**Heavy payload six-axis robot arm**

**Who needs it and why**
- Railway and transit authorities run workshops where wheels, gearcases and castings are still moved by crane and by hand.
- They buy by tender. Tools come from other suppliers, and the depots' own fitters do the service.

**Handling**
- Payload: 500 kg.
- Tool facing down: the load's centre may hang 300 mm off the flange axis.
- Tool level: 300 kg with its centre 250 mm in front of the flange.
- Reach: 500 kg with the tool down, 2.4 m from the turning axis, with the flange 0.5 to 1.5 m above the floor.
- Turning range: at least 280 degrees.
- Top speeds: 70 degrees/s on the three main axes, 90 on the next two, 140 on the last.

**Site**
- Floor area at most 2.1 x 2.1 m, on an existing concrete floor with M20 anchors.
- A wall may stand 1.25 m behind the turning axis while the arm works to the front.
- Moved between depots by a 3 t fork truck, with tines of 125 x 50 mm. Any floor mounting may travel separately.
- Brake grit, dust and oil mist.

**Interfaces**
- Tool flange to ISO 9409-1-200-6-M12.
- For the tool, on the moving arm: 24 V, 16 signals, and air at 6 bar.
- Supply: 380 V three-phase, 10 kVA, through a separate control cabinet.

**Safety and service**
- The load stays up when power fails.
- If control fails at full speed, the three main axes still come to rest at the end of their travel. Whatever is damaged in doing so can be renewed in the depot.
- The arm knows its position after four weeks without power.
- All joints can be greased without being opened.

**Making**
- 100 a year.
- We are a heavy machine builder. We cannot grind gear teeth, and our only machine for the largest workpieces cannot run a boring head.

The designer's answer:

**What the load asks**

The payload weighs 500 x 9.81 = 4,905 N. J1 turns the arm, J2 swings the lower arm, J3 tilts the forearm, and J4, J5 and J6 roll, bend and twist the wrist.

- Bend, tool down: 4,905 x 0.30 = 1,470 N m.
- Bend, tool level: 2,943 x (0.31 + 0.25) = 1,650 N m, with a hand 310 mm long.
- Shoulder of a plain serial arm at 2.4 m, with its axis 0.36 m forward: 4,905 x (2.40 - 0.36 + 0.30) = 11,480 N m, before the arm's own weight.

**Design decisions**

1. **A parallel link keeps the load's moment off J2.** The serial arm exceeds a 9,000 N m reducer with the load alone, and its forearm motor rides on the elbow. I use a parallelogram of 960 x 540 mm. A crank on the shoulder axis tilts the forearm through a tie rod, so J2 feels the load's weight only at the elbow's distance: 4,905 x 0.96 x sin 61° = 4,120 N m. The price is a linked range: crank and lower arm must stay 30 to 151 degrees apart.

2. **A counterweight balances the forearm.** A spring cylinder is lighter, but it adds pivots and stored energy that fitters must make safe. The weight sits on the crank, so it relieves J3 without loading J2. It is cast steel, denser than iron, and 1,000 mm wide, which keeps it short. Its tail sweeps about 0.95 m behind J1, inside the elbow's own sweep. The load 300 mm out asks 4,905 x 1.775 = 8,710 N m of J3. The weight slightly overbalances the empty forearm, which leaves an estimated 8,100.

3. **Two equal drives face each other on the shoulder.** Each has a 48 N m motor and a 235:1 cycloidal reducer: 48 x 235 x 0.85 = 9,590 N m against the reducer's 9,000. The brake holds 60 x 235 = 14,100 N m. The lower arm's far leg is screwed to the J2 output. Its near leg runs on the crank, in a spherical roller bearing 23024, because milled seats can stand 0.25 mm out of line and this bearing aligns itself.

4. **J1 is hollow.** Its motor lifts no weight; it only starts and stops the arm. The load alone has 500 x 2.67² = 3,560 kg m², which the 12,250 N m peak accelerates at 3.4 rad/s²; the arm's own inertia lowers that. A 22:88 gear pair and a 50:1 reducer give 200:1, with the motor beside the cable bore.

5. **The wrist motors stand beside their axes.**
   - J4 has a 24:80 pair and a hollow 50:1 reducer. The load alone tilts it by 4,905 x 1.342 = 6,580 N m. With the arm's weight and an offset load I estimate 10,800 at rest, against 12,700 allowed, so the controller limits the ramps of J2 and J3 by the load.
   - The J5 motor lies 260 mm behind the bend axis. With the same pinion, a single gear pair would need a wheel of 460 mm pitch diameter. An idler (24:56:72 teeth) fits a teardrop case 264 mm wide.
   - J5 and J6 each reach 3 x 57 = 171:1. J4 and J5 give 1,960 N m and J6 gives 823.

6. **The links are sand castings in ductile iron.** Welded boxes would need hubs, cable ways and curved walls built up from plate, then stress relief. Aluminium has less than half the stiffness. At 100 a year one set of patterns serves every link. The lower arm's wall is 13 mm, and most of the turret's is 26 mm or more.

7. **Bearings come inside the reducers.** We cannot bore the large castings, so their seats are circle-milled to H7, in position zones of 0.1 to 0.18 mm. Each reducer brings its own main bearings and needs only a pilot and a face. The elbow and rod pivots use taper roller bearings set by shims.

8. **Gears are hobbed last, in 42CrMo4 bought at 300 HB.** Case-hardened teeth would need grinding. I estimate 570 MPa on the flanks at peak, against 750 allowed.

9. **Soft steel ends the travel.** On J1 a dog bends a 65 mm pin, estimated to take 8.4 kJ against 7.2 at full load, reach and speed. J2 and J3 fold steel bushes: 117 kN x 39 mm = 4.6 kJ. The bush that ends the forearm's rise has only 27 mm, so 3.2 kJ. The brakes take the rest. A polyurethane pad on the lower arm ends the elbow's opening.

10. **A floor plate spreads the anchors.** On the pedestal's foot they would stand on a 696 mm circle. The 40 mm plate sets eight anchors in rows 1,520 and 1,680 mm apart, which about halves their pull for the same moment.

**Cables and hoses**

- Twelve motor lines, a tool cable and an air hose rise through J1. They twist freely over 499 mm: 160° / 0.499 m = 321 degrees/m, against their rating of 360.
- Those of J4 to J6 and the tool run inside the lower arm and loop behind the elbow. Those of J5 and J6 go on through J4. The J6 cables coil round four posts on the bend axis.
- The tool's socket and air union sit on the elbow housing.
- Two lithium cells keep the encoders alive.

**Making**

- Castings: 1.5° draft and 4 mm stock on most machined faces. Clamping holes are drilled first and hold the casting on its fixture.
- Pins, trunnions, rings, cable tubes and stop bushes: turned.
- Gears: turned, bore ground, hobbed.
- Covers and small plates: laser-cut sheet. The gear case cover is milled aluminium.
- Bought: six motors with brakes and absolute encoders, six reducers, bearings, seals, connectors, cables and class 12.9 screws.

**Assembly and service**

1. Dowel and screw the pedestal to the plate; fit the stop pin and J1 reducer.
2. Lower the turret on; fit its stops, cable tube and J1 motor.
3. Join crank and lower arm through the support bearing, and bring both between the cheeks.
4. Push in the shoulder reducers from outside, then fit rings and motors.
5. Pin the elbow housing, then the tie rod; screw on the counterweight.
6. Build forearm and wrist on the bench, screw them to the elbow housing, and fit the J4 motor.
7. Thread each cable from its motor to the base, clamp from the wrist downward, and clip in the contacts last.
8. Grease, close the covers, and master each axis with a 6 mm pin through two reamed holes.

**Check against the brief**

| Target | Verdict |
|---|---|
| 500 kg, 300 mm off axis | Drive torque met at the wrist: the bend axis allows 370 mm; J2's at full reach is open (see weak spots); the tilt on the own bearings of J5 and J6 is to be confirmed |
| 300 kg, 250 mm ahead | Drive torque met: 1,650 N m plus an estimated 130 for the hand's weight makes 1,780, against 1,960; the tilt on the own bearings of J5 and J6 is to be confirmed |
| 2.4 m reach | Met: wrist centre reaches 0.36 + 0.84 + 1.47 = 2.67 m; at 2.4 m the flange works from about 0.3 to 1.9 m high; J2's torque there is an estimate, to be tested |
| Turning range | Met: 320 degrees |
| Speeds | 80, 100 and 160 degrees/s met lightly loaded; missed on J2 and J3 with full load at full reach, where rated torque ends at 38; the fully loaded wrist is to be tested, but J4 and J5 fall short by rating: 90 takes 1,780 x 1.57 / 0.85 = 3.29 kW, from 3 kW, so they need motors of at least 3.3 kW, which aren't in the model yet. Question to the buyer: is 38 enough there, and less when both lift together, since 70 takes 8,990 x 1.22 = 11 kW on J2 alone, more than the supply gives? |
| Floor area, anchors | 1.74 x 1.90 m, met; anchor pull to be tested |
| Wall at 1.25 m | Met: the elbow sweeps about 1.1 m |
| 3 t fork truck | Pockets met: four, 160 x 80 mm inside, two to each tine, as the arm can tip off three. An estimated 2,460 kg without the 1,040 kg plate, to be weighed; the weighing must also give the centre of gravity, for the truck's load chart, in the pose for lifting, with forearm and counterweight swung clear of the truck |
| Grit and oil mist | To be tested |
| Tool flange, tool lines | Met: six M12 and a 12 H7 pin hole on 200 mm; 19 poles for 24 V, its return and 16 signals; an air union for 10 bar |
| 10 kVA supply | To be tested over a real duty: the three 7.5 kW motors together can briefly ask for more, 3 x 7.5 = 22.5 kW, so the controller caps the total draw, wrist motors and cabinet included, at 10 kVA, which slows combined moves |
| Load held without power | Met by brake ratings: 14,100 N m against 9,000 on J2 and J3, over 3,300 against 1,960 on J4 and J5, 1,368 against 823 on J6 |
| Rest at end of travel | To be tested; first the energy of J2 and J3 at full load and speed must be worked out against what their bushes (4.6 and 3.2 kJ), the pad and the brakes take. If it is more, the stops need more room to fold |
| Four weeks without power | To be tested; draw is under 1 mA |
| Greasing | Met with ten nipples, though the tool must come off for J6. A plain sealed support bearing would have no grease port, so its outer ring has a groove and grease holes, fed through the lower arm's near leg. That nipple sits 121 degrees round from the arm's length, short of the stop pad at 146, where the crank's lug ends its swing |

**Weak spots I accept**

- J2 carries an estimated 8,990 of its 9,000 N m at full reach. This one stays open: the arm's parts must be weighed before release, and if they are heavier, J2 needs a larger reducer.
- Tool lines must be dressed along the forearm by the user.
- The forearm's position zone can leave a gear pair only 0.11 of its 0.24 mm backlash.
- Six holes leave the forearm's bell at a slant, and their mouths need deburring by hand.

**One answer short**

The buyer's answer on speed holds up the release, as do the bigger motors for J4 and J5. If 38 degrees/s is too slow at full load and reach, J2 and J3 need bigger motors and a bigger supply; these are still to be worked out, and the model that follows doesn't have them. The power cap is the cabinet's, and holds up only the duty test.

design.py (build123d, millimetres) builds the pieces and their assembly, and ends with product, the parts list, where each made piece names the folder of its shop programs. Its other words: bodies: what moves as one, the first standing still; joins: how the copies of a body hold; joints: a tree, each at 0 in the pose drawn; loops: pins that close a linkage; couples: gears, screws, belts and cables; cables: drawn only; order: each copy with the way it comes from, and how far; show: about six seconds of the product at work; stands: false if it is held, hung or bolted down; mounted: what a wall, door or bench holds; yearly: how many are made in a year; spec: the ratings, loads, sizes and flows of such a product; drives: what moves each axis; tools: tool points with their payload; tolerances: datums, sizes and fits that matter, by piece. Part 1 of 5:

FILE: design.py
"""Six-axis robot arm for 500 kg, with a parallel link and a counterweight.

The shoulder axis runs along X and the arm points to -Y. Castings are drawn raw, with their stock, and then machined.
The holes listed as a casting's CLAMPS are drilled first, and also hold it on its fixture.
"""
import math
from bisect import bisect
from functools import cache
from itertools import accumulate
from typing import Callable, NamedTuple

from build123d import *


X, Y, Z = Vector(1, 0, 0), Vector(0, 1, 0), Vector(0, 0, 1)

# ---------------------------------------------------------------- Axes
SHOULDER_OUT, SHOULDER_UP = 360, 960  # J2 and J3, from J1 and from the floor
ARM_LENGTH, CRANK_LENGTH = 960, 540  # the sides of the parallelogram
FOREARM_RISE, FOREARM_LENGTH = 270, 1450  # from the elbow to the wrist centre
HAND_LENGTH = 310  # from the wrist centre to the tool face
ROD_X = -215  # the plane of the tie rod
BASE_TURN, ARM_LEAN = 8, 31
J1_RANGE, J2_BACK, J2_FORWARD, J3_UP, J3_DOWN, J5_RANGE, WRIST_BEND = 160, 56, 61, 30, 113, 125, 90
OVERRUN = 2.5  # from the end of a range to its stop

# ---------------------------------------------------------------- Shop sizes
STOCK = 4  # on machined faces of castings
DRAFT = 1.5
PILOT_PLAY, REDUCER_PLAY, PUSH_PLAY = 0.08, 0.06, 0.02  # come off the spigots, and off the journals of cones that are set by shims
GRIP = 0.04  # the interference of bearing rings and seals
LEAD = 1  # lead-in chamfer
EDGE_BREAK = 0.5  # on cut edges that a hand meets
RIM_R = 10  # the edges of cast windows and forks
CUTTER_R = 10  # the corners of milled pads
DOWEL_D, DOWEL_DEPTH = 12, 20
DOWEL_SLIP = 12.05  # a dowel is pressed into one part only, and the other slips over it
DOWEL_SLOT = DOWEL_D + 4, DOWEL_SLIP  # it points to the pilot or to the first dowel, so its own dowel only sets the angle
MASTER_D, MASTER_DEPTH = 6, 12  # two reamed holes across each joint, in line at its zero, take the pin that masters it
PITCH = {3: 0.5, 4: 0.7, 5: 0.8, 6: 1, 8: 1.25, 10: 1.5, 12: 1.75, 16: 2, 20: 2.5}
CLEARANCE = {3: 3.4, 4: 4.5, 5: 5.5, 6: 6.6, 8: 9, 10: 11, 12: 13.5, 16: 17.5, 20: 22}  # ISO 273
CAP_HEAD = {3: (5.5, 2.5), 4: (7, 3), 5: (8.5, 4), 6: (10, 5), 8: (13, 6), 10: (16, 8), 12: (18, 10), 16: (24, 14), 20: (30, 17)}  # ISO 4762
KEYWAY = {22: (6, 6, 3.5, 20), 30: (8, 7, 4, 40), 35: (10, 8, 5, 50)}  # DIN 6885: width, height, depth in the shaft, length; 57 to 76 MPa at peak torque


class Motor(NamedTuple):
    frame: float
    flange: float
    pilot: float
    circle: float
    screw: int
    stator: float  # where stator, brake and encoder end, from the flange
    brake: float
    length: float
    cap: float
    rotor: float
    shaft: int
    collar: float  # the shaft's shoulder and its tip, from the flange
    tip: float


class Reducer(NamedTuple):
    """A two-stage cycloidal unit with its own main bearings and lip seal. z = 0 is the seat of the case's flange."""
    pilot: float
    under: float
    flange: float
    thick: float
    body: float
    over: float
    case_screws: tuple  # thread, circle, count
    carrier: float
    face: float
    carrier_screws: tuple
    hub: float  # the input's diameter
    ratio: float


class Gear(NamedTuple):
    module: float
    teeth: int
    width: float
    bore: float
    hub: tuple = (0, 0)  # diameter and length

    @property
    def length(self):
        return self.width + self.hub[1]


class Socket(NamedTuple):
    x: float
    flange: tuple
    cut: tuple
    holes: tuple


# Motors and reducers have the frames, pilots and ratings of their class; shaft ends and screw circles are those of a robot maker's own order
BIG_MOTOR = Motor(175, 20, 114.3, 200, 12, 250, 295, 345, 112, 100, 35, 6, 62)
MID_MOTOR = Motor(130, 14, 110, 145, 8, 165, 205, 250, 74, 76, 22, 25, 48)
SMALL_MOTOR = Motor(110, 14, 95, 130, 8, 165, 205, 238, 64, 62, 22, 52, 75)
J1_REDUCER = Reducer(440, 50, 510, 68, 446, 130, (16, 476, 24), 430, 145, (16, 380, 24), 150, 50)
SHOULDER_REDUCER = Reducer(376, 124, 425, 15, 296, 18, (12, 402, 32), 320, -134, (16, 200, 18), 56, 235)
SHOULDER_MOUTH, SHOULDER_WALL, SHOULDER_GRIP = 230, 28, 106  # the opening in its case's end wall, that wall, and the carrier under its screws
J4_REDUCER = Reducer(320, 70, 390, 20, 330, 30, (12, 360, 24), 280, 42, (12, 250, 24), 106, 50)
J5_REDUCER = Reducer(196, 55, 236, 25, 196, 52, (10, 216, 16), 176, 66, (12, 140, 12), 40, 57)
J6_REDUCER = Reducer(200, 8, 260, 62, 216, 66, (8, 240, 20), 196, 76, (10, 100, 12), 40, 57)
CARRIER_SINK = 4  # each carrier sits this deep in its recess
J1_PINION, J1_WHEEL = Gear(3, 22, 30, 35, (56, 27)), Gear(3, 88, 30, 110 - GRIP)
PINION, J4_WHEEL = Gear(2.5, 24, 24, 22), Gear(2.5, 80, 24, 75 - GRIP)
IDLER, INPUT_GEAR = Gear(2.5, 56, 24, 52 - GRIP / 2), Gear(2.5, 72, 24, 30, (50, 22))
BACKLASH = 0.12  # off the teeth of each gear
J1_WHEEL_SCREWS, J4_WHEEL_SCREWS = (8, 130, 6), (6, 90, 6)
WHEEL_WEB, WHEEL_RIM = 16, 22
J1_SEAL, J4_SEAL = (90, 110, 12), (60, 75, 8)  # in the centre gears, keeping the grease out of the cable tubes
WASHER_D, WASHER_THICK = 44, 5


def centres(a, b):
    return a.module * (a.teeth + b.teeth) / 2


# ---------------------------------------------------------------- Floor plate and pedestal
PLATE_X, PLATE_Y, PLATE_THICK, PLATE_CORNER = (-960, 780), (-960, 940), 40, 12
PLATE_BEVEL = 2  # ground on both flame-cut edges
ANCHOR_INSET, LEVELLER_AT = 110, (680, -70, PLATE_THICK)
PEDESTAL_HEIGHT, FOOT_R, FOOT_THICK, FOOT_CIRCLE = 150, 375, 32, 696
CONE_R, CONE_WALL, TOP_RING = (318, 298), 20, 45
BOX_HALF, BOX_BACK, BOX_TOP, BOX_WALL, BOX_STOCK = 212, 450, 136, 18, 8
PANEL_WIDTH, LID_Y, LID_WIDTH = 404, 372, 132  # the connector plate on the box's back, and the battery lid on its far side
PANEL_HEIGHT, PANEL_Z, PANEL_THICK, PANEL_RIM, PANEL_CORNER, BOX_FRONT = 90, 87, 6, 16, 5, 292
TUNNEL_X, TUNNEL_Z, TUNNEL_R = (66, 160), (36, 99), 24  # the cables pass the cone on both sides of the stop's column
TUNNEL_GRIP, TUNNEL_SQUEEZE, TUNNEL_LIP = 24, 1.5, 5  # a grommet in each tunnel holds them below J1: its length, its oversize a side, and its lip
# In a crash of J1 a dog under the turret bends a soft pin over, at 90 to 150 kN. By 45 degrees the pin has taken 8.4 kJ, against 7.2 at full load, reach and speed, and is renewed.
STOP_PIN_D, STOP_PIN_Y, STOP_PIN_SUNK, STOP_PIN_OUT = 65, 290, 100, 140
COLUMN_Y, COLUMN_R = 298, 73  # round the pin's socket, from the foot to the reducer's seat
# In a crash of J2 or J3 a stop bush starts to fold at its groove, under 185 kN, goes on for 39 at about 117 kN, takes 4.6 kJ, and is renewed.
BUSH_D, BUSH_WALL, BUSH_LENGTH, BUSH_FLOOR = 50, 3.5, 62, 6
BUSH_GROOVE = 42, 3, 0.8  # from the foot, width, depth
SLEEVE_D, SLEEVE_LENGTH, SLEEVE_FACE = 56, 20, 5  # the soft cap on its mouth
STOP_LENGTH = BUSH_LENGTH + SLEEVE_FACE
DOG_SIZE, DOG_R, DOG_SINK, DOG_SCREWS, DOG_GRIP = (100, 70, 56), 281, 16, (30, 13), 38
BOARD_SIZE, BOARD_THICK, BOARD_INSET, BOARD_PLUG_X, BOARD_PLUG_PITCH, STANDOFF = (96, 54), 1.6, 4, -36, 3, 10
CELL_X, CELL_Y, CELL_PEGS, CELL_PEG_D = -13, 9.5, ((2.75, 6), (49.23, -6)), 2.64  # two AA cell holders, from their plus pins
SIGNAL_SOCKET, POWER_SOCKET = Socket(-44, (93, 43), (66, 35), (83, 32)), Socket(114, (140, 43), (112, 35), (130, 32))  # bulkhead housings of sizes 10 B and 24 B
TOOL_PORTS = {25: (-116, 72), 20: (-160, 36)}  # a tool's M23 socket and its air union, by thread: place across the connector plate, and height on the elbow housing
GRIP_BAR, GRIP_REACH, GRIP_PITCH = 4, 44, 21  # the bar behind each socket, to which its cables are tied

# ---------------------------------------------------------------- Turret (heights from the floor)
J1_SEAT = PLATE_THICK + PEDESTAL_HEIGHT
J1_FACE = J1_SEAT + J1_REDUCER.face
TURRET_FOOT_R, TURRET_FOOT_Z, DECK_Z = 295, (342, 394), 380
SLAB_HALF, SLAB_FRONT, SLAB_Z = (332, 205), 329, (375, 424)
POCKET_Y, POCKET_WIDTH, POCKET_PLATE_X, POCKET_PLATE_THICK, POCKET_SCREW_X = 155, 100, (280, 562), 25, 304  # half the robot's weight puts 150 MPa into a plate
POCKET_CORNERS = [(1, -1), (-1, 1), (1, 1), (-1, -1)]  # two to each tine, as the robot can tip off three
POCKET_TUBE, POCKET_TUBE_X = (180, 100, 10, 15, 76), 462  # width, height, wall, corner radius, length
J1_MOTOR_X, J1_MOTOR_Z, J1_ROOF = centres(J1_PINION, J1_WHEEL), 415, 30
CHEEK_R, CHEEK_IN, CHEEK_OUT, CHEEK_BORE = 220, 215, 340, SHOULDER_REDUCER.pilot
ELBOW_SHUT, ELBOW_OPEN, ROD_ROOM_R = 29.5, 152, 202  # between crank and lower arm where their stops touch; what stands in the rod's plane ends at this radius
HORN_X, HORN_R, HORN_HALF, ANVIL_HALF = 245, 256, 45, 28  # a horn of the lower arm reaches over the far cheek, between the two stops of J2
CRANK_STOP_Y, CRANK_OVERRUN = 704, 0.3  # where the crank's tail comes down on the stop of J3, which has room to fold by 27
TURRET_WALL, LIP_Z, REAR_GAP, DECK_BACK = 26, 662, 288, 186
PIN_ROOM_X, PIN_ROOM = -306, [(12, 900), (12, 630, 60), (170, 452, 30), (400, 452), (400, 900)]  # in the near wall, for the rod's pin and the crank's tail
ANVIL_BACK, ANVIL_TOE, ANVIL_X = 58, 40, (276, 325)  # the root of the forward anvil of J2 before and behind its seat, and its far side at top and root
TURRET_LUG = 148, 262, 310, 258  # angle, sides and radius of the small lug under the far cheek
WALL_BOSS = (-62, 690), 80, 12  # inside the far wall
WALL_BLEND = [(-150, 1020), (-126, 930, 150), (-70, 866), (-170, 880)]  # from the back of each side wall into its cheek
# height, half width, front, corner radius
TURRET_ROWS = [(370, 276, -274, 268), (470, 316, -290, 262), (550, 330, -316, 205), (630, 330, -356, 135), (710, 330, -415, 75), (790, 330, -492, 40), (870, 330, -545, 30), (950, 330, -565, 28)]
TURRET_BACK = [(-250, 1000, 0), (-135, 940, 40), (20, 810, 90), (50, 600, 40), (190, 540, 40), (215, 400, 0)]  # y, z, radius
WINDOW_SIZE, WINDOW_Z = (280, 96), 478
HAND_HOLE = -20, 84, 444, 528, 41  # behind each harness cover
PAD_X, PAD_Y, PAD_Z = 336, (-55, 200), (392, 615)  # the harness boxes on both sides
COVER_THICK = 4
ENTRY_AT, ENTRY_D, ENTRY_HOLE, ENTRY_SCREWS = (-185, 680), 104, 68, (6, 88, 4)  # a round plate on each side stays on the cables of J2 and J3, with their glands
GLAND_SPOTS = {25: 14, 16: -18}  # thread: place across that plate
EYE_ANGLE, EYE_OUT, EYE_R, EYE_SLOPE, EYE_THICK = 23, 252, 38, 12, 36  # lifting eyes, from the shoulder axis
J1_TUBE, J4_TUBE = (90, 82, 136, 116, 270), (60, 54, 98, 80, 190)  # outside, bore, flange, screw circle, length
TUBE_FLANGE = 8
J1_NECK = 260  # the J1 tube rises this far from its seat to the grommet, which gives the harness its length to twist in
SEAL_TRACK = -70, -25  # of both tubes, from the flange: hardened and ground
RING_R, RING_THICK, RING_SPIGOT, RING_SCREWS, RING_NIPPLE_R = 145, 14, 16, (12, 255, 24), 103  # the ring carries the motor on the reducer's case
HUB_FACE, HUB_POCKET = 210, (150, 18)  # the hubs of lower arm and crank, from the middle

# ---------------------------------------------------------------- Lower arm (Z along it, Y to the rear)
# along, near side, far side, front, rear, chamfer
ARM_ROWS = [(-40, -150, 200, -185, 165, 30), (40, -150, 202, -232, 160, 36), (130, -150, 192, -268, 128, 46), (230, -150, 168, -284, 88, 54), (380, -150, 152, -274, 56, 58), (500, -153, 153, -243, 60, 58),
            (600, -161, 161, -208, 82, 56), (700, -174, 174, -170, 112, 50), (800, -187, 187, -136, 138, 42), (890, -194, 194, -114, 134, 34), (975, -192, 192, -100, 104, 30)]
ARM_WALL = 13
NEAR_LEG, FAR_LEG, NEAR_LEG_R, FAR_LEG_R = (-160, -105), 152, 198, 214
LOWER_GAP_TOP, FORK_GAP, FORK_BOTTOM = 150, 140, 722
SCOOP_AT, SCOOP_R = (-110, 165, 788), 71  # room for the elbow housing's beam at full reach
FORK_R, FORK_OUT, FORK_BOSS_R = 116, 200, 98
FORK_FACE, FORK_BORE = {1: 208, -1: 256}, {1: 52, -1: 96}  # far, near
SIDE_HOLES = [(28, 704, 92), (-124, 310, 48)]  # y, z, diameter
ARM_WAY_LOW, ARM_WAY_HIGH, ARM_WAY_D = (-30, -20), (40, 45), 100  # the cable way through the lower bulkhead and the core window in the upper
ARM_EXIT_Z, ARM_EXIT_D = 455, 100  # where the harness leaves by the arm's back
NOSE_ANGLE, NOSE_R, NOSE_HALF = 146, 268, 28  # a nose carries the pad that ends the elbow's opening
ELBOW_STOP_R, LUG_ANGLE = 300, 34  # when the forearm falls, the crank's lug meets a stop bush on the arm's back; the lug's face from the crank's middle
ARM_ANVIL = (52, 330), (200, 130)  # behind that bush: thickness and radius at its tip and at its root
PAD_SIZE, PAD_LEG, PAD_SCREWS = (44, 96, 22), 42, 28  # a pad straddles its nose, so the crank's lug presses a leg against the iron
MARK_LUGS = [(110, -158, -112, 240), (106, 154, 186, 236)]  # angle, sides and radius of the small lugs on both legs
# The support bearing aligns itself, and bears seven times the 50 kN of the tie rod. Its seats stand 0.25 off at worst: its play takes 0.1, and the cheeks give the rest under 0.6 kN.
SUPPORT_BEARING, SUPPORT_FLOAT, SUPPORT_BOSS = (120, 180, 46), 1.5, 230  # 23024, pressed on the crank and free to slide in the arm

# ---------------------------------------------------------------- Crank, rod and counterweight
CRANK_HUB_R, CRANK_HUB_IN, CRANK_EYE_ANGLE = 200, -165, 42
LUG_THICK, LUG_CORE, LUG_WEB_X, LUG_WEB_R = 70, (48, 272, 30), -225, 228  # outside the cheek a thicker web ties the lug to the crank
EAR_IN, EAR_OUT, EAR_R = 40, 65, 82  # both clevises, from the rod's plane
WEIGHT_SEAT, SEAT_HALF, SEAT_THICK = 725, (88, 112), 42
WEIGHT_HALF, WEIGHT_BACK, WEIGHT_Z, WEIGHT_HOLE = 500, 915, (-155, 180), (838, 14, 78)
TAIL_X, TAIL_HALF, TAIL_BACK = (-100, 420), 70, 1230  # the weight's far end and its tail balance the empty forearm
WEIGHT_RELIEF = 110, 210, -116  # half widths and height of the hollow that clears the turret's foot
WEIGHT_SCREWS, WEIGHT_GRIP = [(x, z) for x in (-64, 64) for z in (-58, 82)], 120
ROD_WIDTH, ROD_DEPTH, ROD_WEB, ROD_EYE_R = 70, 78, 22, 66
ROD_BEARING, ROD_SEAL = (50, 90, 21.75), (70, 90, 10)  # 30210
ROD_CLIP, ROD_GROOVE = (79, 93.5, 3), 3.15  # DIN 472: it parts the two cups of an eye, which share one through bore
PIN_SHIM = 2  # under each pin's flange, chosen from 0.5 to 4 so that the rod hangs in one plane without strain
PIN_FLANGE, PIN_SCREWS = (132, 10), (8, 106, 6)
ELBOW_BEARING, ELBOW_SEAL = (70, 125, 26.25), (100, 130, 12)  # 30214
TRUNNION_FLANGE, TRUNNION_SCREWS = (180, 12), (10, 156, 6)
TRUNNION_BORE = 50  # from the tip to the flange, to save weight
ELBOW_SHIM, ROD_SHIM = (70, 90, 1), (40, 50, 1)  # DIN 988, chosen at assembly to set the preload of the taper bearings

# ---------------------------------------------------------------- Elbow housing (from the elbow axis)
BARREL_R, BARREL_HALF = 98, 135
J4_SEAT = -108  # the face of the forearm's bell
J4_FACE = J4_SEAT + J4_REDUCER.face
DISC_R, DISC_BACK, J4_MOTOR_Y, J4_ROOF = 196, 4, 7, 22
J4_MOTOR_ANGLE = -10
# to the rear, near side, far side, bottom, top, fullness
BEAM_ROWS = [(-30, -126, 126, -60, 118, 4), (60, -128, 112, -62, 124, 4), (135, -130, 70, -22, 127, 4), (215, -150, 0, 12, 131, 4), (300, -226, -70, 10, 138, 4), (380, -272, -130, -34, 122, 4.5),
             (455, -276, -152, -66, 94, 5), (540, -274, -156, -76, 76, 5)]
BEAM_WALL, RIB_HALF = 16, 25

# ---------------------------------------------------------------- Forearm and wrist (from the wrist centre)
BELL_FACE = FOREARM_LENGTH + J4_SEAT
# from the bell's face, near side, far side, half height, fullness
FOREARM_ROWS = [(-STOCK, -195, 195, 195, 2), (30, -194, 194, 194, 2), (62, -187, 187, 187, 2), (97, -173, 173, 173, 2), (137, -149, 149, 149, 2), (178, -127, 127, 127, 2), (235, -113, 113, 113, 2), (330, -104, 104, 104, 2),
                (480, -95, 95, 94, 2.1), (620, -91, 91, 88, 2.3), (720, -96, 92, 88, 2.6), (820, -124, 95, 94, 3.1), (900, -174, 99, 101, 3.5), (960, -224, 103, 105, 3.9), (1005, -250, 104, 104, 4.1), (1045, -258, 104, 96, 4.1), (1080, -258, 104, 80, 4.1)]
FOREARM_ROOM = [(-20, -156, 156, 156, 2), (72, -158, 158, 158, 2), (108, -150, 150, 150, 2), (145, -129, 129, 129, 2), (185, -111, 111, 111, 2), (240, -101, 101, 101, 2), (330, -93, 93, 93, 2), (480, -84, 84, 83, 2.1),
                (620, -80, 80, 77, 2.3), (720, -84, 81, 77, 2.6), (820, -110, 83, 83, 3.1), (900, -157, 87, 89, 3.5), (950, -196, 89, 91, 3.8), (975, -204, 90, 90, 3.9)]
HATCH_X, HATCH_Y, HATCH_SIZE = -112, 732, (220, 112)
DROP_R, DROP_TIP_R, DROP_FACE, DROP_BACK, DRUM_BACK, DROP_RIM = 132, 64, -275, -112, -95, 15  # the teardrop gear case
J5_IDLER_Y = centres(IDLER, INPUT_GEAR)
J5_MOTOR_Y = J5_IDLER_Y + centres(PINION, IDLER)
J5_MOTOR_X, J5_SEAT, GEAR_FLOOR = -215, -150, -237
J5_GEARS = J5_MOTOR_X - MID_MOTOR.collar  # the inner faces of all three gears
MOTOR_BARREL_R, MOTOR_BARREL_END, FOREARM_END = 100, -12, 332
IDLER_BEARING, STUB_SPIGOT, IDLER_ROOM = (25, 52, 20.6), (20, 8), 152  # 3205, on a stub that a bored seat locates
DROP_COVER_THICK, DROP_COVER_SKIN = 13, 6
GASKET_THICK, GASKET_ROOM, GASKET_LIP = 1.5, 1.2, 2  # the cover's lip lands on the casting with the gasket squeezed a fifth
# A plate shuts the forearm's end. Its tube takes the cables of J6 past the motor of J5, and they coil round four posts on the J5 axis.
GUIDE_Y, GUIDE_PLATE, GUIDE_PLATE_X, GUIDE_SEAT_WALL = 372, (92, 104), 38, 16
GUIDE_TUBE, GUIDE_WALL, GUIDE_LENGTH, GUIDE_X = (20, 30), 2, 248, 48
GUIDE_BORE = tuple(side - 2 * GUIDE_WALL for side in GUIDE_TUBE)
J5_WAY, J5_WAY_X, GROMMET_R = (18, 54), 20.5, 2  # the plate's window behind the plugs of J5
POST_D, POST_LENGTH, POST_CIRCLE, COIL_R = 10, 100, 80, 64
NECK_BOSSES, NECK_BOSS_D = [(s * 46, 1116, -118) for s in (-1, 1)], 24  # under the bell, for a dress pack
ZERO_PLATE, ZERO_X, ZERO_OUT = (30, 44, 3), -190, 150
J5_FACE = J5_SEAT + J5_REDUCER.face
WRIST_PLATE_R, WRIST_PLATE_IN, WRIST_R = 112, -58, 130
J6_SEAT, J6_MOTOR_Z, J6_MOTOR_X = -208, -100, centres(PINION, INPUT_GEAR)
J6_GEARS = J6_MOTOR_Z - SMALL_MOTOR.collar  # the upper faces of both gears
FLANGE_D, FLANGE_RECESS, FLANGE_CIRCLE = 250, (125, 8), 200  # ISO 9409-1-200-6-M12: 250 h8, 125 H7, a pin hole of 12 H7
FLANGE_DOWEL_X, J6_MASTER_X = -78, -118
CLAMP_SIZE, CLAMP_TALL, CLAMP_SPAN, CLAMP_WIDTH, CLAMP_THICK = (39, 24), 36, 56, 24, 3  # harness saddles; the tall ones also take the lines of a tool
CLAMP_BOSS, LINER_SQUEEZE = (84, 32), 1  # each draws a rubber liner down on its cables
POWER_D, WRIST_POWER_D, ENCODER_D = 14, 10, 6.5
POWER_LAY = {1: (26, -14), 2: (8, -26), 3: (-26, -14), 4: (11.5, 4), 5: (-11.5, 4), 6: (0, 4)}  # each cable's place in the bundle
ENCODER_LAY = {1: (28, 6), 2: (-8, -26), 3: (-28, 6), 4: (10, -6), 5: (-10, -6), 6: (0, -6)}
TOOL_LINE_D, TOOL_LAY = 10, {25: (7, 15.5), 20: (-7, 15.5)}  # the cable and the air hose of a tool, by the thread of their port
CABLE_TWIST = 360  # degrees a metre, each way, for which every line through J1 is rated


# ================================================================ Modelling helpers
def facing(at, up):
    """A plane through at that looks along up."""
    return Plane(at, x_dir=Y if abs(up.X) > 0.5 else X, z_dir=up)


def circle_of(at, up, pattern, start=0.5, skip=()):
    """The points of a screw circle; start is in pitches."""
    _, d, count = pattern
    plane = facing(at, up)
    turns = [2 * math.pi * (k + start) / count for k in range(count) if k not in skip]
    return [plane.from_local_coords((d / 2 * math.cos(t), d / 2 * math.sin(t))) for t in turns]


def polar(r, degrees):
    return r * math.cos(math.radians(degrees)), r * math.sin(math.radians(degrees))


def outline(plane, corners):
    """A closed wire through corners (u, v) or (u, v, radius)."""
    points, arcs = [Vector(c[0], c[1]) for c in corners], []
    for k, corner in enumerate(corners):
        here, r = points[k], corner[2] if len(corner) > 2 else 0
        back, on = (points[k - 1] - here).normalized(), (points[(k + 1) % len(points)] - here).normalized()
        half = math.radians(back.get_angle(on)) / 2
        arcs.append([here + back * (r / math.tan(half)), here + (back + on).normalized() * (r / math.sin(half) - r), here + on * (r / math.tan(half))] if r else [here])
    arcs = [[plane.from_local_coords(p) for p in arc] for arc in arcs]
    edges = []
    for arc, following in zip(arcs, arcs[1:] + arcs[:1]):
        edges += [Edge.make_three_point_arc(*arc)] if len(arc) == 3 else []
        edges += [Edge.make_line(arc[-1], following[0])] if (arc[-1] - following[0]).length > 1e-6 else []
    return Wire(edges)


def oblong(u0, u1, v0, v1, r=0):
    return [(u0, v0, r), (u1, v0, r), (u1, v1, r), (u0, v1, r)]


def prism(way, low, high, corners):
    """Corners drawn across X (y, z), Y (x, z) or Z (x, y), from low to high along that axis."""
    plane = Plane.YZ.offset(low) if way == X else Plane.XZ.offset(-low) if way == Y else Plane.XY.offset(low)
    return Solid.extrude(Face(outline(plane, corners)), way * (high - low))


def drafted(low, high, true, corners):
    """A lug along X that narrows towards +X by the draft. Its corners (y, z) hold at x = true."""
    lean = math.tan(math.radians(DRAFT))
    return Solid.make_loft([outline(Plane.YZ.offset(x), corners).offset_2d((true - x) * lean, Kind.INTERSECTION) if x != true else outline(Plane.YZ.offset(x), corners) for x in (low, high)], ruled=True)


def turned(corners, at=(0, 0, 0), up=Z):
    """Corners (radius, height) swept round the axis through at."""
    return Solid.revolve(Face(outline(Plane.XZ, corners)), 360, Axis.Z).moved(facing(at, up).location)


def peg(at, up, d, length):
    return Solid.make_cylinder(d / 2, length, facing(at, up))


def evenly(rows, count):
    """Rows at even steps, on curves that pass through the given ones and never overshoot them."""
    steps = [b[0] - a[0] for a, b in zip(rows, rows[1:])]
    rates = [[(v - u) / h for u, v in zip(a, b)] for a, b, h in zip(rows, rows[1:], steps)]
    slopes = [rates[0], *([2 * p * q / (p + q) if p * q > 0 else 0 for p, q in zip(a, b)] for a, b in zip(rates, rates[1:])), rates[-1]]
    result = []
    for i in range(count):
        along = rows[0][0] + sum(steps) * i / (count - 1)
        k = min(bisect([r[0] for r in rows], along), len(steps)) - 1
        h = steps[k]
        t = (along - rows[k][0]) / h
        result.append([(1 + 2 * t) * (1 - t) ** 2 * a + t * (1 - t) ** 2 * h * p + t * t * (3 - 2 * t) * b + t * t * (t - 1) * h * q for a, b, p, q in zip(rows[k], rows[k + 1], slopes[k], slopes[k + 1])])
    return result


def oval(y, x0, x1, z0, z1, fullness):
    """A section across Y: an ellipse at fullness 2, nearly square at 6. Both halves lean in from the middle by the draft."""
    x, z, half, edges = (x0 + x1) / 2, (z0 + z1) / 2, (x1 - x0) / 2, []
    for high in (z1 - z, z0 - z):
        lean, turns = math.tan(math.radians(DRAFT)) * abs(high), [k * math.pi / 200 for k in range(201)]
        rise = [math.sin(t) ** (2 / fullness) if 0 < k < 200 else 0 for k, t in enumerate(turns)]
        fine = [Vector(x + (half - lean * r) * math.copysign(abs(math.cos(t)) ** (2 / fullness), math.cos(t)), y, z + high * r) for t, r in zip(turns, rise)]
        run = [0, *accumulate((b - a).length for a, b in zip(fine, fine[1:]))]
        spots = [(bisect(run, s := run[-1] * k / 12) - 1, s) for k in range(1, 12)]
        points = [fine[0], *(fine[i] + (fine[i + 1] - fine[i]) * ((s - run[i]) / (run[i + 1] - run[i])) for i, s in spots), fine[-1]]
        ways = [Vector(-lean, 0, way * high).normalized() * (run[-1] / 12) for way in (1, -1)]
        edges.append(Edge.make_spline(points, ways, parameters=list(range(13)), scale=False))
    return Wire(edges)


class Seat(NamedTuple):
    """Round milled faces or bores, with their floors at points. cored: the hole that is cast there; boss: a spigot left standing; mouth: the height of an edge that is broken."""
    name: str
    points: list
    up: Vector
    d: float
    height: float
    cored: float = 0
    boss: float = 0
    lead: float = 0
    mouth: float = 0

    def cutters(self):
        r, boss, top, lead = self.d / 2, self.boss / 2, self.height, self.lead
        if boss:
            profile = [(boss, 0), (r, 0), (r, top), *([(boss - lead, top), (boss, top - lead)] if lead else [(boss, top)])]
        elif self.mouth:
            low, high = self.mouth - EDGE_BREAK, self.mouth + 2
            profile = [(0, 0), (r, 0), (r, low), (r + high - low, high), (0, max(top, high))]
        else:
            profile = [(0, 0), (r, 0), *([(r, top - lead), (r + lead, top)] if lead else [(r, top)]), (0, top)]
        return [turned(profile, p, self.up) for p in self.points]


class Flat(NamedTuple):
    """A milled pad, centred on at."""
    name: str
    at: tuple
    up: Vector
    size: tuple
    height: float = STOCK
    corner: float = CUTTER_R

    def cutters(self):
        (w, h), plane = self.size, facing(self.at, self.up)
        return [Solid.extrude(Face(outline(plane, oblong(-w / 2, w / 2, -h / 2, h / 2, self.corner))), self.up * self.height)]


class Holes(NamedTuple):
    """Drilled holes with their mouths at points. With a pitch they are tapped to depth, and drilled three pitches further. sunk: their mouths are countersunk."""
    points: list
    up: Vector
    d: float
    depth: float
    pitch: float = 0
    through: bool = False
    reamed: bool = False
    sunk: bool = False

    @property
    def drill(self):
        return round((self.d - self.pitch) * 10 + 0.01) / 10

    @property
    def drilled(self):
        return self.depth + (0 if self.through else 3 * self.pitch)

    def cutters(self):
        r, core = self.d / 2, self.drill / 2
        if self.through:
            end = [(r, -self.depth), (0, -self.depth)]
        else:
            end = [*([(r, -self.depth), (core, -self.depth)] if self.pitch else []), (core, -self.drilled), (0, -self.drilled - 0.6 * core)]
        mouth = [(0, EDGE_BREAK), (r + 2 * EDGE_BREAK, EDGE_BREAK), (r, -EDGE_BREAK)] if self.sunk else [(0, 0), (r, 0)]
        tool = turned([*mouth, *end])
        return [tool.moved(facing(p, self.up).location) for p in self.points]


class Rim(NamedTuple):
    """The loop of edges that passes nearest to at, on the face that looks up there. only picks some of them by their middles."""
    name: str
    at: Vector
    up: Vector
    only: Callable = None

    def loop(self, among):
        """The face and the loop."""
        level = [face for face in among.filter_by(GeomType.PLANE) if face.normal_at().dot(self.up) > 0.9999 and abs((face.center() - self.at).dot(self.up)) < 0.01]
        return min(((face, wire) for face in level for wire in face.wires()), key=lambda pair: pair[1].distance_to(self.at))

    def picked(self, wire):
        return [edge for edge in wire.edges() if not self.only or self.only(edge @ 0.5)]


def tapped(points, up, size, depth, through=False, pitch=0):
    return Holes(points, up, size, depth, pitch or PITCH[size], through)


def clear(points, up, size, depth):
    return Holes(points, up, CLEARANCE[size], depth, through=True)


def countersunk(holes):
    return holes._replace(sunk=True)


def ports(points, up, depth):
    """Grease ports for plugs and nipples, M10 x 1."""
    return tapped(points, up, 10, depth, True, 1)


def reamed(points, up, d, depth, through=False):
    return Holes(points, up, d, depth, through=through, reamed=True)


def mastering(point, up, through=0):
    return reamed([point], up, MASTER_D, through or MASTER_DEPTH, bool(through))


def dowel_slot(point, up):
    return Flat("dowel slot", point - up * DOWEL_DEPTH, up, DOWEL_SLOT, DOWEL_DEPTH, 3)


def place(at, up, turn=0):
    return facing(at, up).location * Rot(0, 0, turn)


def out_of(frame, direction=Z):
    return Plane(frame).from_local_coords(direction) - frame.position


def saddle_holes(frame):
    return tapped([(frame * Pos(s * CLAMP_SPAN / 2, 0, 0)).position for s in (-1, 1)], out_of(frame), 6, 12)


def saddle_boss(frame, depth):
    w, h = CLAMP_BOSS
    return frame * prism(Z, -depth, 0, oblong(-w / 2, w / 2, -h / 2, h / 2, 8))


def bush_hole(frame):
    return tapped([frame.position], out_of(frame), 10, 17)


def shifted(points, way):
    return [Vector(p) + way for p in points]


def motor_spots(motor, at, up):
    return circle_of(at, up, (motor.screw, motor.circle, 4))


def cut(*solids):
    add(list(solids), mode=Mode.SUBTRACT)


def machine(features):
    """Cuts seats, flats and holes into the part that is being built."""
    for feature in features:
        cut(*feature.cutters())


def break_edges(builder, rims):
    among = builder.faces()
    chamfer([edge for rim in rims for edge in rim.picked(rim.loop(among)[1])], EDGE_BREAK)


# ================================================================ Floor plate and pedestal
FOOT_SPOTS = circle_of((0, 0, FOOT_THICK), Z, (20, FOOT_CIRCLE, 12), skip=(2, 3))
ANCHOR_SPOTS = [(x, y, PLATE_THICK) for x in (PLATE_X[0] + ANCHOR_INSET, sum(PLATE_X) / 2, PLATE_X[1] - ANCHOR_INSET) for y in (PLATE_Y[0] + ANCHOR_INSET, sum(PLATE_Y) / 2, PLATE_Y[1] - ANCHOR_INSET)
                if (x, y) != (sum(PLATE_X) / 2, sum(PLATE_Y) / 2)]
FOOT_DOWELS = circle_of((0, 0, 0), Z, (DOWEL_D, FOOT_CIRCLE, 2), 0)
FLOOR_PLATE_HOLES = [tapped([*shifted(FOOT_SPOTS, Z * (PLATE_THICK - FOOT_THICK)), LEVELLER_AT], Z, 20, PLATE_THICK, True), countersunk(clear(ANCHOR_SPOTS, Z, 20, PLATE_THICK)),
                     reamed(shifted(FOOT_DOWELS, Z * PLATE_THICK), Z, DOWEL_D, DOWEL_DEPTH)]


def plate_blank():
    return prism(Z, 0, PLATE_THICK, oblong(*PLATE_X, *PLATE_Y, PLATE_CORNER))


def make_floor_plate():
    with BuildPart() as plate:
        add(plate_blank())
        chamfer(plate.faces().filter_by(Axis.Z).edges(), PLATE_BEVEL)
        machine(FLOOR_PLATE_HOLES)
    return plate.part


PANEL_SPOTS, LID_SPOTS = ([(x * (width - PANEL_RIM) / 2, z * (PANEL_HEIGHT - PANEL_RIM) / 2) for x in row for z in (-1, 1)] for width, row in ((PANEL_WIDTH, (-1, 0, 1)), (LID_WIDTH, (-1, 1))))
J1_CASE_SPOTS = circle_of((0, 0, PEDESTAL_HEIGHT), Z, J1_REDUCER.case_screws)
BOX_PORTS = [(x, BOX_BACK - y, BOX_TOP) for y, row in ((50, (-140, 0, 140)), (95, (-140, 140))) for x in row]  # hold the casting on its fixture, and are plugged
EARTH_AT = Vector(-176, BOX_FRONT, PANEL_Z + 12)
PANEL_AT, LID_AT = place((0, BOX_BACK, PANEL_Z), Y, 180), place((BOX_HALF, LID_Y, PANEL_Z), X)
STOP_PIN_AT, STOP_SCREW_AT = Vector(0, STOP_PIN_Y, PEDESTAL_HEIGHT - STOP_PIN_SUNK), Vector(0, COLUMN_Y + COLUMN_R, PANEL_Z)
STOP_PIN_CORE = STOP_PIN_D - 2 * STOCK
J1_MASTER_Y = J1_REDUCER.case_screws[1] / 2
BOX_FACES = [Flat("connector face", PANEL_AT.position + Z, Y, (2 * BOX_HALF + 36, 98), 12), Flat("lid face", LID_AT.position + Vector(0, 14, 1), X, (LID_WIDTH + 32, 98), 12, 0)]
LID_RUN_OUT = Seat("end of the lid face", [LID_AT.position + Vector(CUTTER_R, -LID_WIDTH / 2 - 2, -48)], Z, 2 * CUTTER_R, 98)
PEDESTAL_CLAMPS = [ports(BOX_PORTS, Z, 18)]
PEDESTAL_SEATS = [
    Seat("underside", [(0, 0, 0)], -Z, 2 * FOOT_R + 6, STOCK, 590),
    Flat("underside of the box", (0, 385, 0), -Z, (2 * (BOX_HALF + BOX_STOCK) + 10, 160)), dowel_slot(FOOT_DOWELS[1], -Z),
    Seat("reducer seat", [(0, 0, PEDESTAL_HEIGHT)], Z, J1_REDUCER.flange + 8, STOCK, J1_REDUCER.pilot - 2 * STOCK),
    Seat("reducer pilot", [(0, 0, PEDESTAL_HEIGHT - TOP_RING - 2)], Z, J1_REDUCER.pilot, TOP_RING + 2, J1_REDUCER.pilot - 2 * STOCK, lead=LEAD),
    Seat("spot faces", FOOT_SPOTS, Z, 38, 8, mouth=STOCK),
    Seat("top of the column", [(0, COLUMN_Y, PEDESTAL_HEIGHT)], Z, 2 * COLUMN_R + 6, STOCK, 36),
    Seat("pin socket", [STOP_PIN_AT], Z, STOP_PIN_D, STOP_PIN_SUNK, STOP_PIN_CORE, lead=LEAD)]
PEDESTAL_HOLES = [clear(FOOT_SPOTS, Z, 20, FOOT_THICK), tapped(J1_CASE_SPOTS, Z, 16, 28), tapped([EARTH_AT], Y, 6, 12), reamed(FOOT_DOWELS[:1], -Z, DOWEL_SLIP, DOWEL_DEPTH),
                  Holes([STOP_SCREW_AT], Y, 18, 22), tapped([STOP_SCREW_AT], Y, 10, 50, True),
                  *(tapped([(at * Pos(spot)).position for spot in spots], out_of(at), 5, 12) for at, spots in ((PANEL_AT, PANEL_SPOTS), (LID_AT, LID_SPOTS)))]
BOX_CORNER = Vector(BOX_HALF, BOX_BACK, LID_RUN_OUT.points[0].Z)  # where the two milled faces meet on their ledge
PEDESTAL_RIMS = [Rim("reducer seat", Vector(0, -J1_REDUCER.flange / 2, PEDESTAL_HEIGHT), Z),
                 Rim("top of the box", Vector(0, BOX_BACK, BOX_TOP), Z, lambda p: p.Y > LID_Y and abs(past_box(p)) < LEAD),
                 Rim("ledge of the box", BOX_CORNER, Z, lambda p: p.X > -BOX_HALF / 2 and p.Y > LID_Y - LID_WIDTH / 4 and past_box(p) > LEAD)]


def past_box(point):
    """How far a point lies outside the two milled faces of the connector box."""
    return max(point.X - BOX_HALF, point.Y - BOX_BACK)


@cache
def pedestal_outside():
    top, ledge = PEDESTAL_HEIGHT + STOCK, FOOT_THICK + STOCK
    with BuildPart() as casting:
        add(turned([(0, -STOCK), (FOOT_R, -STOCK), (FOOT_R - 2, ledge, 8), (CONE_R[0], ledge, 8), (CONE_R[1], top - 8, 16), (259, top - 8), (257, top), (0, top)]))
        with BuildSketch(Plane.XY.offset(-STOCK)):  # the connector box
            add(Face(outline(Plane.XY, oblong(-BOX_HALF - BOX_STOCK, BOX_HALF + BOX_STOCK, 100, BOX_BACK + BOX_STOCK, 14))))
        extrude(amount=BOX_TOP + STOCK, taper=DRAFT)
        add(turned([(0, BOX_TOP - 2), (COLUMN_R + 1, BOX_TOP - 2), (COLUMN_R, top), (0, top)], Y * COLUMN_Y))
    return casting.part


@cache
def pedestal_rooms():
    bore, roof = J1_REDUCER.pilot / 2 - STOCK, PEDESTAL_HEIGHT - TOP_RING
    with BuildPart() as room:
        add(turned([(0, -40), (CONE_R[0] - CONE_WALL + 6, -40), (CONE_R[1] - CONE_WALL + 4, roof, 14), (bore, roof), (bore, PEDESTAL_HEIGHT + 40), (0, PEDESTAL_HEIGHT + 40)]))
        add(prism(Y, BOX_FRONT, BOX_BACK - BOX_WALL, oblong(BOX_WALL - BOX_HALF, BOX_HALF - BOX_WALL, -40, BOX_TOP - BOX_WALL, 10)))
        cut(peg((0, COLUMN_Y, STOCK), Z, 2 * COLUMN_R, BOX_TOP), prism(X, -BOX_HALF, BOX_HALF, oblong(BOX_FRONT - 14, BOX_FRONT + 36, STOCK, TUNNEL_Z[0] - 2)))  # the column, and the sill that carries the foot on through the box
        add([prism(Y, 150, 345, oblong(*sorted(s * x for x in TUNNEL_X), *TUNNEL_Z, TUNNEL_R)) for s in (-1, 1)])
        add(peg((0, STOP_PIN_Y, -40), Z, STOP_PIN_CORE, PEDESTAL_HEIGHT + 80))
        for at, width in ((PANEL_AT, PANEL_WIDTH), (LID_AT, LID_WIDTH)):
            w, h = width / 2 - PANEL_RIM, PANEL_HEIGHT / 2 - PANEL_RIM
            add(at * prism(Z, -40, 40, oblong(-w, w, -h, h, 3)))
    return room.part


def make_pedestal():
    with BuildPart() as pedestal:
        add(pedestal_outside())
        cut(pedestal_rooms())
        machine(PEDESTAL_CLAMPS + PEDESTAL_SEATS + [*BOX_FACES, LID_RUN_OUT] + PEDESTAL_HOLES)
        chamfer(pedestal.edges().filter_by(Axis.Z).sort_by_distance(BOX_CORNER)[0], LEAD)
        break_edges(pedestal, PEDESTAL_RIMS)
    return pedestal.part


# ================================================================ Turret
SHOULDER = Vector(0, -SHOULDER_OUT, SHOULDER_UP)
J1_MOTOR_AT = Vector(J1_MOTOR_X, 0, J1_MOTOR_Z)
J1_SKIP = (0, 1, 2, 21, 22, 23)  # no carrier screws under the motor
J1_CARRIER_SPOTS = circle_of((0, 0, DECK_Z), Z, J1_REDUCER.carrier_screws, skip=J1_SKIP)
J1_TUBE_SPOTS = circle_of((0, 0, J1_MOTOR_Z), Z, (5, J1_TUBE[3], 4))
J1_PORTS = [(-40, y, J1_MOTOR_Z - 3) for y in (-105, 105)]
PAD_MIDDLE = (sum(PAD_Y) / 2, sum(PAD_Z) / 2)
PAD_CORNERS = [(PAD_Y[0], PAD_Z[0], 14), (PAD_Y[1], PAD_Z[0], 14), (PAD_Y[1], PAD_Z[1] - 50, 30), (PAD_Y[1] - 90, PAD_Z[1], 30), (PAD_Y[0], PAD_Z[1], 14)]
PAD_SPOTS = [(y, z) for y in (PAD_Y[0] + 16, PAD_Y[1] - 100) for z in (PAD_Z[0] + 16, PAD_Z[1] - 16)] + [(PAD_Y[1] - 16, z) for z in (PAD_Z[0] + 16, PAD_Z[1] - 62)]
DOG_AT = place((0, -DOG_R, TURRET_FOOT_Z[0] + DOG_SINK), -Z)
DOG_SPOTS = [(s * DOG_SCREWS[0], -DOG_SCREWS[1], 0) for s in (-1, 1)]
J2_STOPS = [Pos(SHOULDER) * Rot(s * (lean + OVERRUN), 0, 0) * place((HORN_X, HORN_R, s * (HORN_HALF + STOP_LENGTH)), -Z * s) for s, lean in ((1, J2_FORWARD), (-1, J2_BACK))]
J3_STOP = Pos(SHOULDER) * Rot(-J3_UP - CRANK_OVERRUN, 0, 0) * Pos(ROD_X, CRANK_STOP_Y, -SEAT_HALF[1] - STOP_LENGTH)
TURRET_SADDLE = place((ARM_WAY_LOW[0], -300, 610), Y)
ENTRIES = [place((s * PAD_X, *ENTRY_AT), X * s) for s in (1, -1)]
POCKET_SPOTS = [(POCKET_SCREW_X, s * POCKET_WIDTH / 4) for s in (-1, 1)]
TURRET_SIDE_SPOTS = [*((y, z) for y in (-75, -30) for z in (755, 790)), (-290, 690)]  # threads for a dress pack
LEDGE_SPOTS = [(*polar(266, angle), 400) for angle in (57, 61, 65, 115, 119, 123)]  # hold the casting on its fixture
TURRET_CLAMPS = [ports(J1_PORTS, Z, J1_ROOF - 1), countersunk(tapped(LEDGE_SPOTS, Z, 10, 400 - TURRET_FOOT_Z[0], True)),
                 *(countersunk(tapped([(s * TURRET_ROWS[-1][1], y, z) for y, z in TURRET_SIDE_SPOTS], X * s, 8, 46, True)) for s in (-1, 1))]

TURRET_SEATS = [
    Seat("foot", [(0, 0, J1_FACE - CARRIER_SINK)], -Z, 480, STOCK, 270),
    Seat("carrier recess", [(0, 0, J1_FACE)], -Z, J1_REDUCER.carrier, CARRIER_SINK, 270, lead=LEAD),
    Flat("dog pocket", DOG_AT.position, -Z, (DOG_SIZE[0] + 0.2, DOG_SIZE[1] + 8), DOG_SINK, 4),
    *(Flat("bracket seat", (u * (POCKET_PLATE_X[0] + 32), v * POCKET_Y, SLAB_Z[0]), -Z, (68, POCKET_WIDTH + 8), corner=3) for u, v in POCKET_CORNERS),
    Flat("motor seat", J1_MOTOR_AT, Z, (BIG_MOTOR.frame + 7, BIG_MOTOR.frame + 7)),
    Seat("motor pilot", [J1_MOTOR_AT - Z * (J1_ROOF + 2)], Z, BIG_MOTOR.pilot, J1_ROOF + 2, BIG_MOTOR.pilot - 2 * STOCK, lead=LEAD),
    Seat("tube seat", [(0, 0, J1_MOTOR_Z)], Z, 156, STOCK, 80),
    Seat("tube bore", [(0, 0, J1_MOTOR_Z - J1_ROOF - 2)], Z, J1_TUBE[0], J1_ROOF + 2, J1_TUBE[0] - 2 * STOCK, lead=LEAD),
    Seat("spot faces", J1_CARRIER_SPOTS, Z, 30, 26),
    *(seat for s in (-1, 1) for seat in (
        Seat("cheek", [SHOULDER + X * s * CHEEK_OUT], X * s, 2 * CHEEK_R + 10, STOCK, CHEEK_BORE - 2 * STOCK),
        Seat("reducer pilot", [SHOULDER + X * s * (CHEEK_OUT - 20)], X * s, CHEEK_BORE, 20, CHEEK_BORE - 2 * STOCK, lead=LEAD),
        Flat("cover pad", (s * PAD_X, *PAD_MIDDLE), X * s, (PAD_Y[1] - PAD_Y[0] + 8, PAD_Z[1] - PAD_Z[0] + 8)),
        Seat("gland pad", [(s * PAD_X, *ENTRY_AT)], X * s, ENTRY_D + 12, STOCK, ENTRY_HOLE - 8)))]
TURRET_HOLES = [
    clear(J1_CARRIER_SPOTS, Z, 16, DECK_Z - J1_FACE), tapped(motor_spots(BIG_MOTOR, J1_MOTOR_AT, Z), Z, 12, 18), tapped(J1_TUBE_SPOTS, Z, 5, 12),
    tapped([(DOG_AT * Pos(spot)).position for spot in DOG_SPOTS], -Z, 16, 30), *map(bush_hole, [*J2_STOPS, J3_STOP]), saddle_holes(TURRET_SADDLE),
    mastering((0, J1_MASTER_Y, 400), Z, 60), mastering(SHOULDER + Vector(HORN_X, CHEEK_R + 0.6, 0), Y),
    tapped([(u * x, v * POCKET_Y + y, SLAB_Z[0]) for u, v in POCKET_CORNERS for x, y in POCKET_SPOTS], -Z, 16, 29),
    *(holes for s in (-1, 1) for holes in (
        tapped(circle_of(SHOULDER + X * s * CHEEK_OUT, X * s, SHOULDER_REDUCER.case_screws), X * s, 12, 24),
        tapped([(s * PAD_X, y, z) for y, z in PAD_SPOTS], X * s, 6, 12),
        tapped(circle_of((s * PAD_X, *ENTRY_AT), X * s, ENTRY_SCREWS), X * s, 6, 12)))]
TURRET_RIMS = [
    Rim("motor seat", J1_MOTOR_AT + Y * BIG_MOTOR.frame / 2, Z),
    *(rim for s in (-1, 1) for rim in (
        Rim("cheek", SHOULDER + Vector(s * CHEEK_OUT, 0, CHEEK_R), X * s),
        Rim("cover pad", Vector(s * PAD_X, PAD_Y[1], PAD_MIDDLE[1]), X * s),
        Rim("gland pad", Vector(s * PAD_X, *ENTRY_AT) + Z * ENTRY_D / 2, X * s)))]


def turret_shell(inset):
    """The flaring body that rises from the round foot to the cheeks."""
    def section(z, half, front, r):
        half, front, r = half - inset, front + inset * (1 + (z - 370) / 900), max(r - inset, 12)
        return outline(Plane.XY.offset(z), [(-half, front, r), (half, front, r), (half, 270 - inset, 240 - inset), (-half, 270 - inset, 240 - inset)])
    with BuildPart() as shell:
        add(Solid.make_loft([section(*row) for row in evenly(TURRET_ROWS, 9)]))
        cut(prism(X, -400, 400, [*((y - inset, z - inset / 3, r) for y, z, r in TURRET_BACK), (400, 400 - inset / 3), (400, 1000)]))
    return shell.part


def lifting_eye(near, far):
    foot = CHEEK_R - 22
    apex = EYE_OUT + EYE_R / math.sin(math.radians(EYE_SLOPE))
    half = (apex - foot) * math.tan(math.radians(EYE_SLOPE))
    with BuildPart() as lug:
        add(prism(X, near, far, [(-half, foot), (half, foot), (0, apex, EYE_R)]))
        fillet([edge for face in lug.faces().filter_by(Axis.X) for edge in face.edges() if edge.center().Z > foot + 1], 6)
        cut(peg((near, 0, EYE_OUT), X, 28, far - near))
    return lug.part


def rear_anvil():
    """The lug behind the lower stop bush of J2. It leans on the front wall, and runs into the side wall."""
    return Pos(SHOULDER) * Rot(-J2_BACK - OVERRUN, 0, 0) * Pos(0, HORN_R, -HORN_HALF - STOP_LENGTH) * prism(X, HORN_X - ANVIL_HALF, CHEEK_OUT, [(-70, 0), (76, 0, 30), (146, -70), (-70, -70)])


def forward_anvil():
    """The lug behind the upper stop bush of J2. It spreads across the cheek, and has a toe under the bush."""
    seat, top, root, near = HORN_HALF + STOP_LENGTH, HORN_R + ANVIL_HALF, CHEEK_R - 100, HORN_X - ANVIL_HALF
    level = top - 38 / math.tan(math.radians(J2_FORWARD + OVERRUN)), seat + 38  # the turret stands on its level top while the foot is milled
    with BuildPart() as lug:
        add(prism(X, near, CHEEK_OUT, [(top, seat), level, (CHEEK_R, seat + ANVIL_BACK, 40), (root, seat + ANVIL_BACK), (CHEEK_R - 36, seat - ANVIL_TOE), (CHEEK_R - 15, seat - ANVIL_TOE), (CHEEK_R - 8, seat, 20)]))
        add(prism(Z, 0, 2 * seat, [(near, root), (ANVIL_X[1], root), (ANVIL_X[1], CHEEK_R - 10), (ANVIL_X[0], top + 1, 12), (near, top + 1)]), mode=Mode.INTERSECT)
        cut(prism(Y, 0, top + 1, [(ANVIL_X[1] + 1, seat + 6), (ANVIL_X[1] + 1, seat + ANVIL_BACK + 1), (ANVIL_X[0] - 8, seat + ANVIL_BACK + 1)]))
    return Pos(SHOULDER) * Rot(J2_FORWARD + OVERRUN, 0, 0) * lug.part


@cache
def turret_casting():
    raw, deck, roof = J1_FACE - CARRIER_SINK - STOCK, DECK_Z + STOCK, J1_MOTOR_Z - J1_ROOF
    with BuildPart() as casting:
        add(turret_shell(0))
        cut(prism(Y, -420, -150, oblong(-WINDOW_SIZE[0] / 2, WINDOW_SIZE[0] / 2, WINDOW_Z - WINDOW_SIZE[1] / 2, WINDOW_Z + WINDOW_SIZE[1] / 2, WINDOW_SIZE[1] / 2 - 1)))
        fillet(casting.edges(Select.NEW), RIM_R)
        cut(prism(Y, -700, 0, oblong(-CHEEK_IN, CHEEK_IN, LIP_Z, 1300, 55)))  # the gap between the cheeks
        fillet([edge for edge in casting.edges(Select.NEW) if edge.center().Y < -SHOULDER_OUT + 60 and edge.center().Z < 900], RIM_R)
        add([prism(X, *sorted((s * 200, s * (PAD_X + STOCK))), PAD_CORNERS) for s in (-1, 1)])
        add([at * peg(Z * STOCK, -Z, ENTRY_D + 8, 30) for at in ENTRIES])
        add(turned([(0, raw), (228, raw), (236, TURRET_FOOT_Z[0]), (TURRET_FOOT_R, TURRET_FOOT_Z[0], 8), (TURRET_FOOT_R, TURRET_FOOT_Z[1], 8), (0, TURRET_FOOT_Z[1] + 4)]))
        half, corner = SLAB_HALF
        with BuildPart():  # the slab, whose corners take the fork pockets
            add(prism(Z, SLAB_Z[0] - STOCK, SLAB_Z[1], [(-half, corner, 14), (-half, -corner, 14), (0, -SLAB_FRONT, 480), (half, -corner, 14), (half, corner, 14)]))
            fillet(faces().sort_by(Axis.Z)[-1].edges(), 6)
        cut(turret_shell(TURRET_WALL) & (prism(Z, deck, 940, oblong(-REAR_GAP, REAR_GAP, -700, DECK_BACK)) - rear_anvil()))
        cut(prism(Y, PAD_Y[0] + 8, 400, [(-REAR_GAP, 1300), (-REAR_GAP, 460, 20), (-235, 404, 20), (235, 404, 20), (REAR_GAP, 460, 20), (REAR_GAP, 1300)]))  # room for the crank
        cut(prism(X, -REAR_GAP, REAR_GAP, oblong(-150, 0, 720, 1300)), prism(X, PIN_ROOM_X, 0, PIN_ROOM))
        cut(prism(X, -400, 400, oblong(*HAND_HOLE)))
        cut(prism(X, -200, 200, oblong(STOP_PIN_Y - STOP_PIN_D / 2 - 5, 400, 300, 420)))  # a flat on the foot lets the stop pin of J1 be drawn
        cut(*(at * peg(Z * 10, -Z, ENTRY_HOLE, 70) for at in ENTRIES))
        add((J3_STOP * prism(Z, -120, 0, oblong(-ANVIL_HALF, ANVIL_HALF, -ANVIL_HALF, ANVIL_HALF, 12))) & peg(Z * (TURRET_FOOT_Z[1] - 10), Z, 2 * TURRET_FOOT_R - 6, 200))
        angle, near, far, r = TURRET_LUG
        add([forward_anvil(), saddle_boss(TURRET_SADDLE, 34), Pos(SHOULDER) * Rot(angle, 0, 0) * drafted(near, far, near, oblong(-14, 14, 200, r))])
        add([prism(X, *sorted((s * (REAR_GAP + 1), s * (TURRET_ROWS[-1][1] - 1))), WALL_BLEND) for s in (-1, 1)])
        (y, z), d, high = WALL_BOSS
        add(turned([(0, -2), (d / 2, -2), (d / 2, high, high - 2), (0, high)], (REAR_GAP, y, z), -X))
        for s in (-1, 1):
            add(turned([(0, CHEEK_IN - 2), (CHEEK_R + 1, CHEEK_IN - 2, 8), (CHEEK_R - 1, CHEEK_OUT + STOCK), (0, CHEEK_OUT + STOCK)], SHOULDER, X * s))
            add(Pos(SHOULDER) * Rot(EYE_ANGLE, 0, 0) * lifting_eye(*sorted((s * (CHEEK_IN + 8), s * (CHEEK_IN + 8 + EYE_THICK)))))
            cut(turned([(0, 200), (CHEEK_BORE / 2 + 2, 200), (CHEEK_BORE / 2 + 2, CHEEK_OUT - 18), (CHEEK_BORE / 2 - STOCK, CHEEK_OUT - 18), (CHEEK_BORE / 2 - STOCK, 400), (0, 400)], SHOULDER, X * s))
        low, high = ELBOW_OPEN - 123, ELBOW_OPEN - 89  # the near cheek is hollowed where the rod sweeps past it
        ends = [polar(ROD_ROOM_R / math.cos(math.radians(30)), angle) for angle in (low - 30, high + 30)]
        apex = polar(ROD_ROOM_R / math.cos(math.radians(high - low) / 2), (low + high) / 2)
        cut(Pos(SHOULDER) * prism(X, ROD_X - EAR_IN, ROD_X + EAR_IN, [ends[0], (*apex, ROD_ROOM_R), ends[1], polar(2 * ROD_ROOM_R, (low + high) / 2)]))
        add(turned([(0, DECK_Z - 10), (164, DECK_Z - 10), (162, J1_MOTOR_Z - 3, 10), (76, J1_MOTOR_Z - 3), (74, J1_MOTOR_Z + STOCK), (0, J1_MOTOR_Z + STOCK)]))  # the roof of the gear room
        add(prism(Z, DECK_Z - 10, J1_MOTOR_Z + STOCK, oblong(J1_MOTOR_X - 88, J1_MOTOR_X + 88, -88, 88, 22)))
        cut(turned([(0, 300), (140, 300), (140, roof, 3), (J1_TUBE[0] / 2 - STOCK, roof), (J1_TUBE[0] / 2 - STOCK, 430), (0, 430)]))
        cut(turned([(0, 300), (42, 300), (42, roof - 14), (BIG_MOTOR.pilot / 2 + 2, roof - 8), (BIG_MOTOR.pilot / 2 + 2, roof), (BIG_MOTOR.pilot / 2 - STOCK, roof), (BIG_MOTOR.pilot / 2 - STOCK, 430), (0, 430)], (J1_MOTOR_X, 0, 0)))
    return casting.part


def make_turret():
    with BuildPart() as turret:
        add(turret_casting())
        machine(TURRET_CLAMPS + TURRET_SEATS + TURRET_HOLES)
        break_edges(turret, TURRET_RIMS)
    return turret.part


# ================================================================ Lower arm
ELBOW_ON_ARM = Vector(0, 0, ARM_LENGTH)
HUB_PORTS = [(y, 0) for y in (-62, 62)]
HUB_FLOOR = HUB_FACE - HUB_POCKET[1]
NOSE = Rot(NOSE_ANGLE, 0, 0) * Pos(sum(NEAR_LEG) / 2, 0, NOSE_R)
ANVIL_FACE = Rot(-ELBOW_SHUT - LUG_ANGLE, 0, 0) * Pos(0, -STOP_LENGTH, 0)
ELBOW_STOP = ANVIL_FACE * place((sum(NEAR_LEG) / 2, 0, ELBOW_STOP_R), Y)
NOSE_SPOTS = [(0, s * PAD_SCREWS / 2, 0) for s in (-1, 1)]
ARM_SADDLES = [place((ARM_WAY_LOW[0], ARM_WAY_LOW[1] - CLAMP_SIZE[1] / 2, 110), Y), place((0, 90, 570), Y) * Rot(-25, 0, 0)]
ARM_LEDGE_DEPTH = 44  # behind the lower saddle
J3_MASTER_Z = -170
ARM_SIDE_SPOT = (-60, 590)  # threads for a dress pack
SUPPORT_X = NEAR_LEG[0] + 2  # the crank's shoulder behind the support bearing
SUPPORT_NIPPLE = Rot(90 + ARM_LEAN, 0, 0) * Pos(SUPPORT_X + SUPPORT_BEARING[2] / 2, 0, NEAR_LEG_R - 2)  # looks forward between the cheeks, where the crank's lug never comes
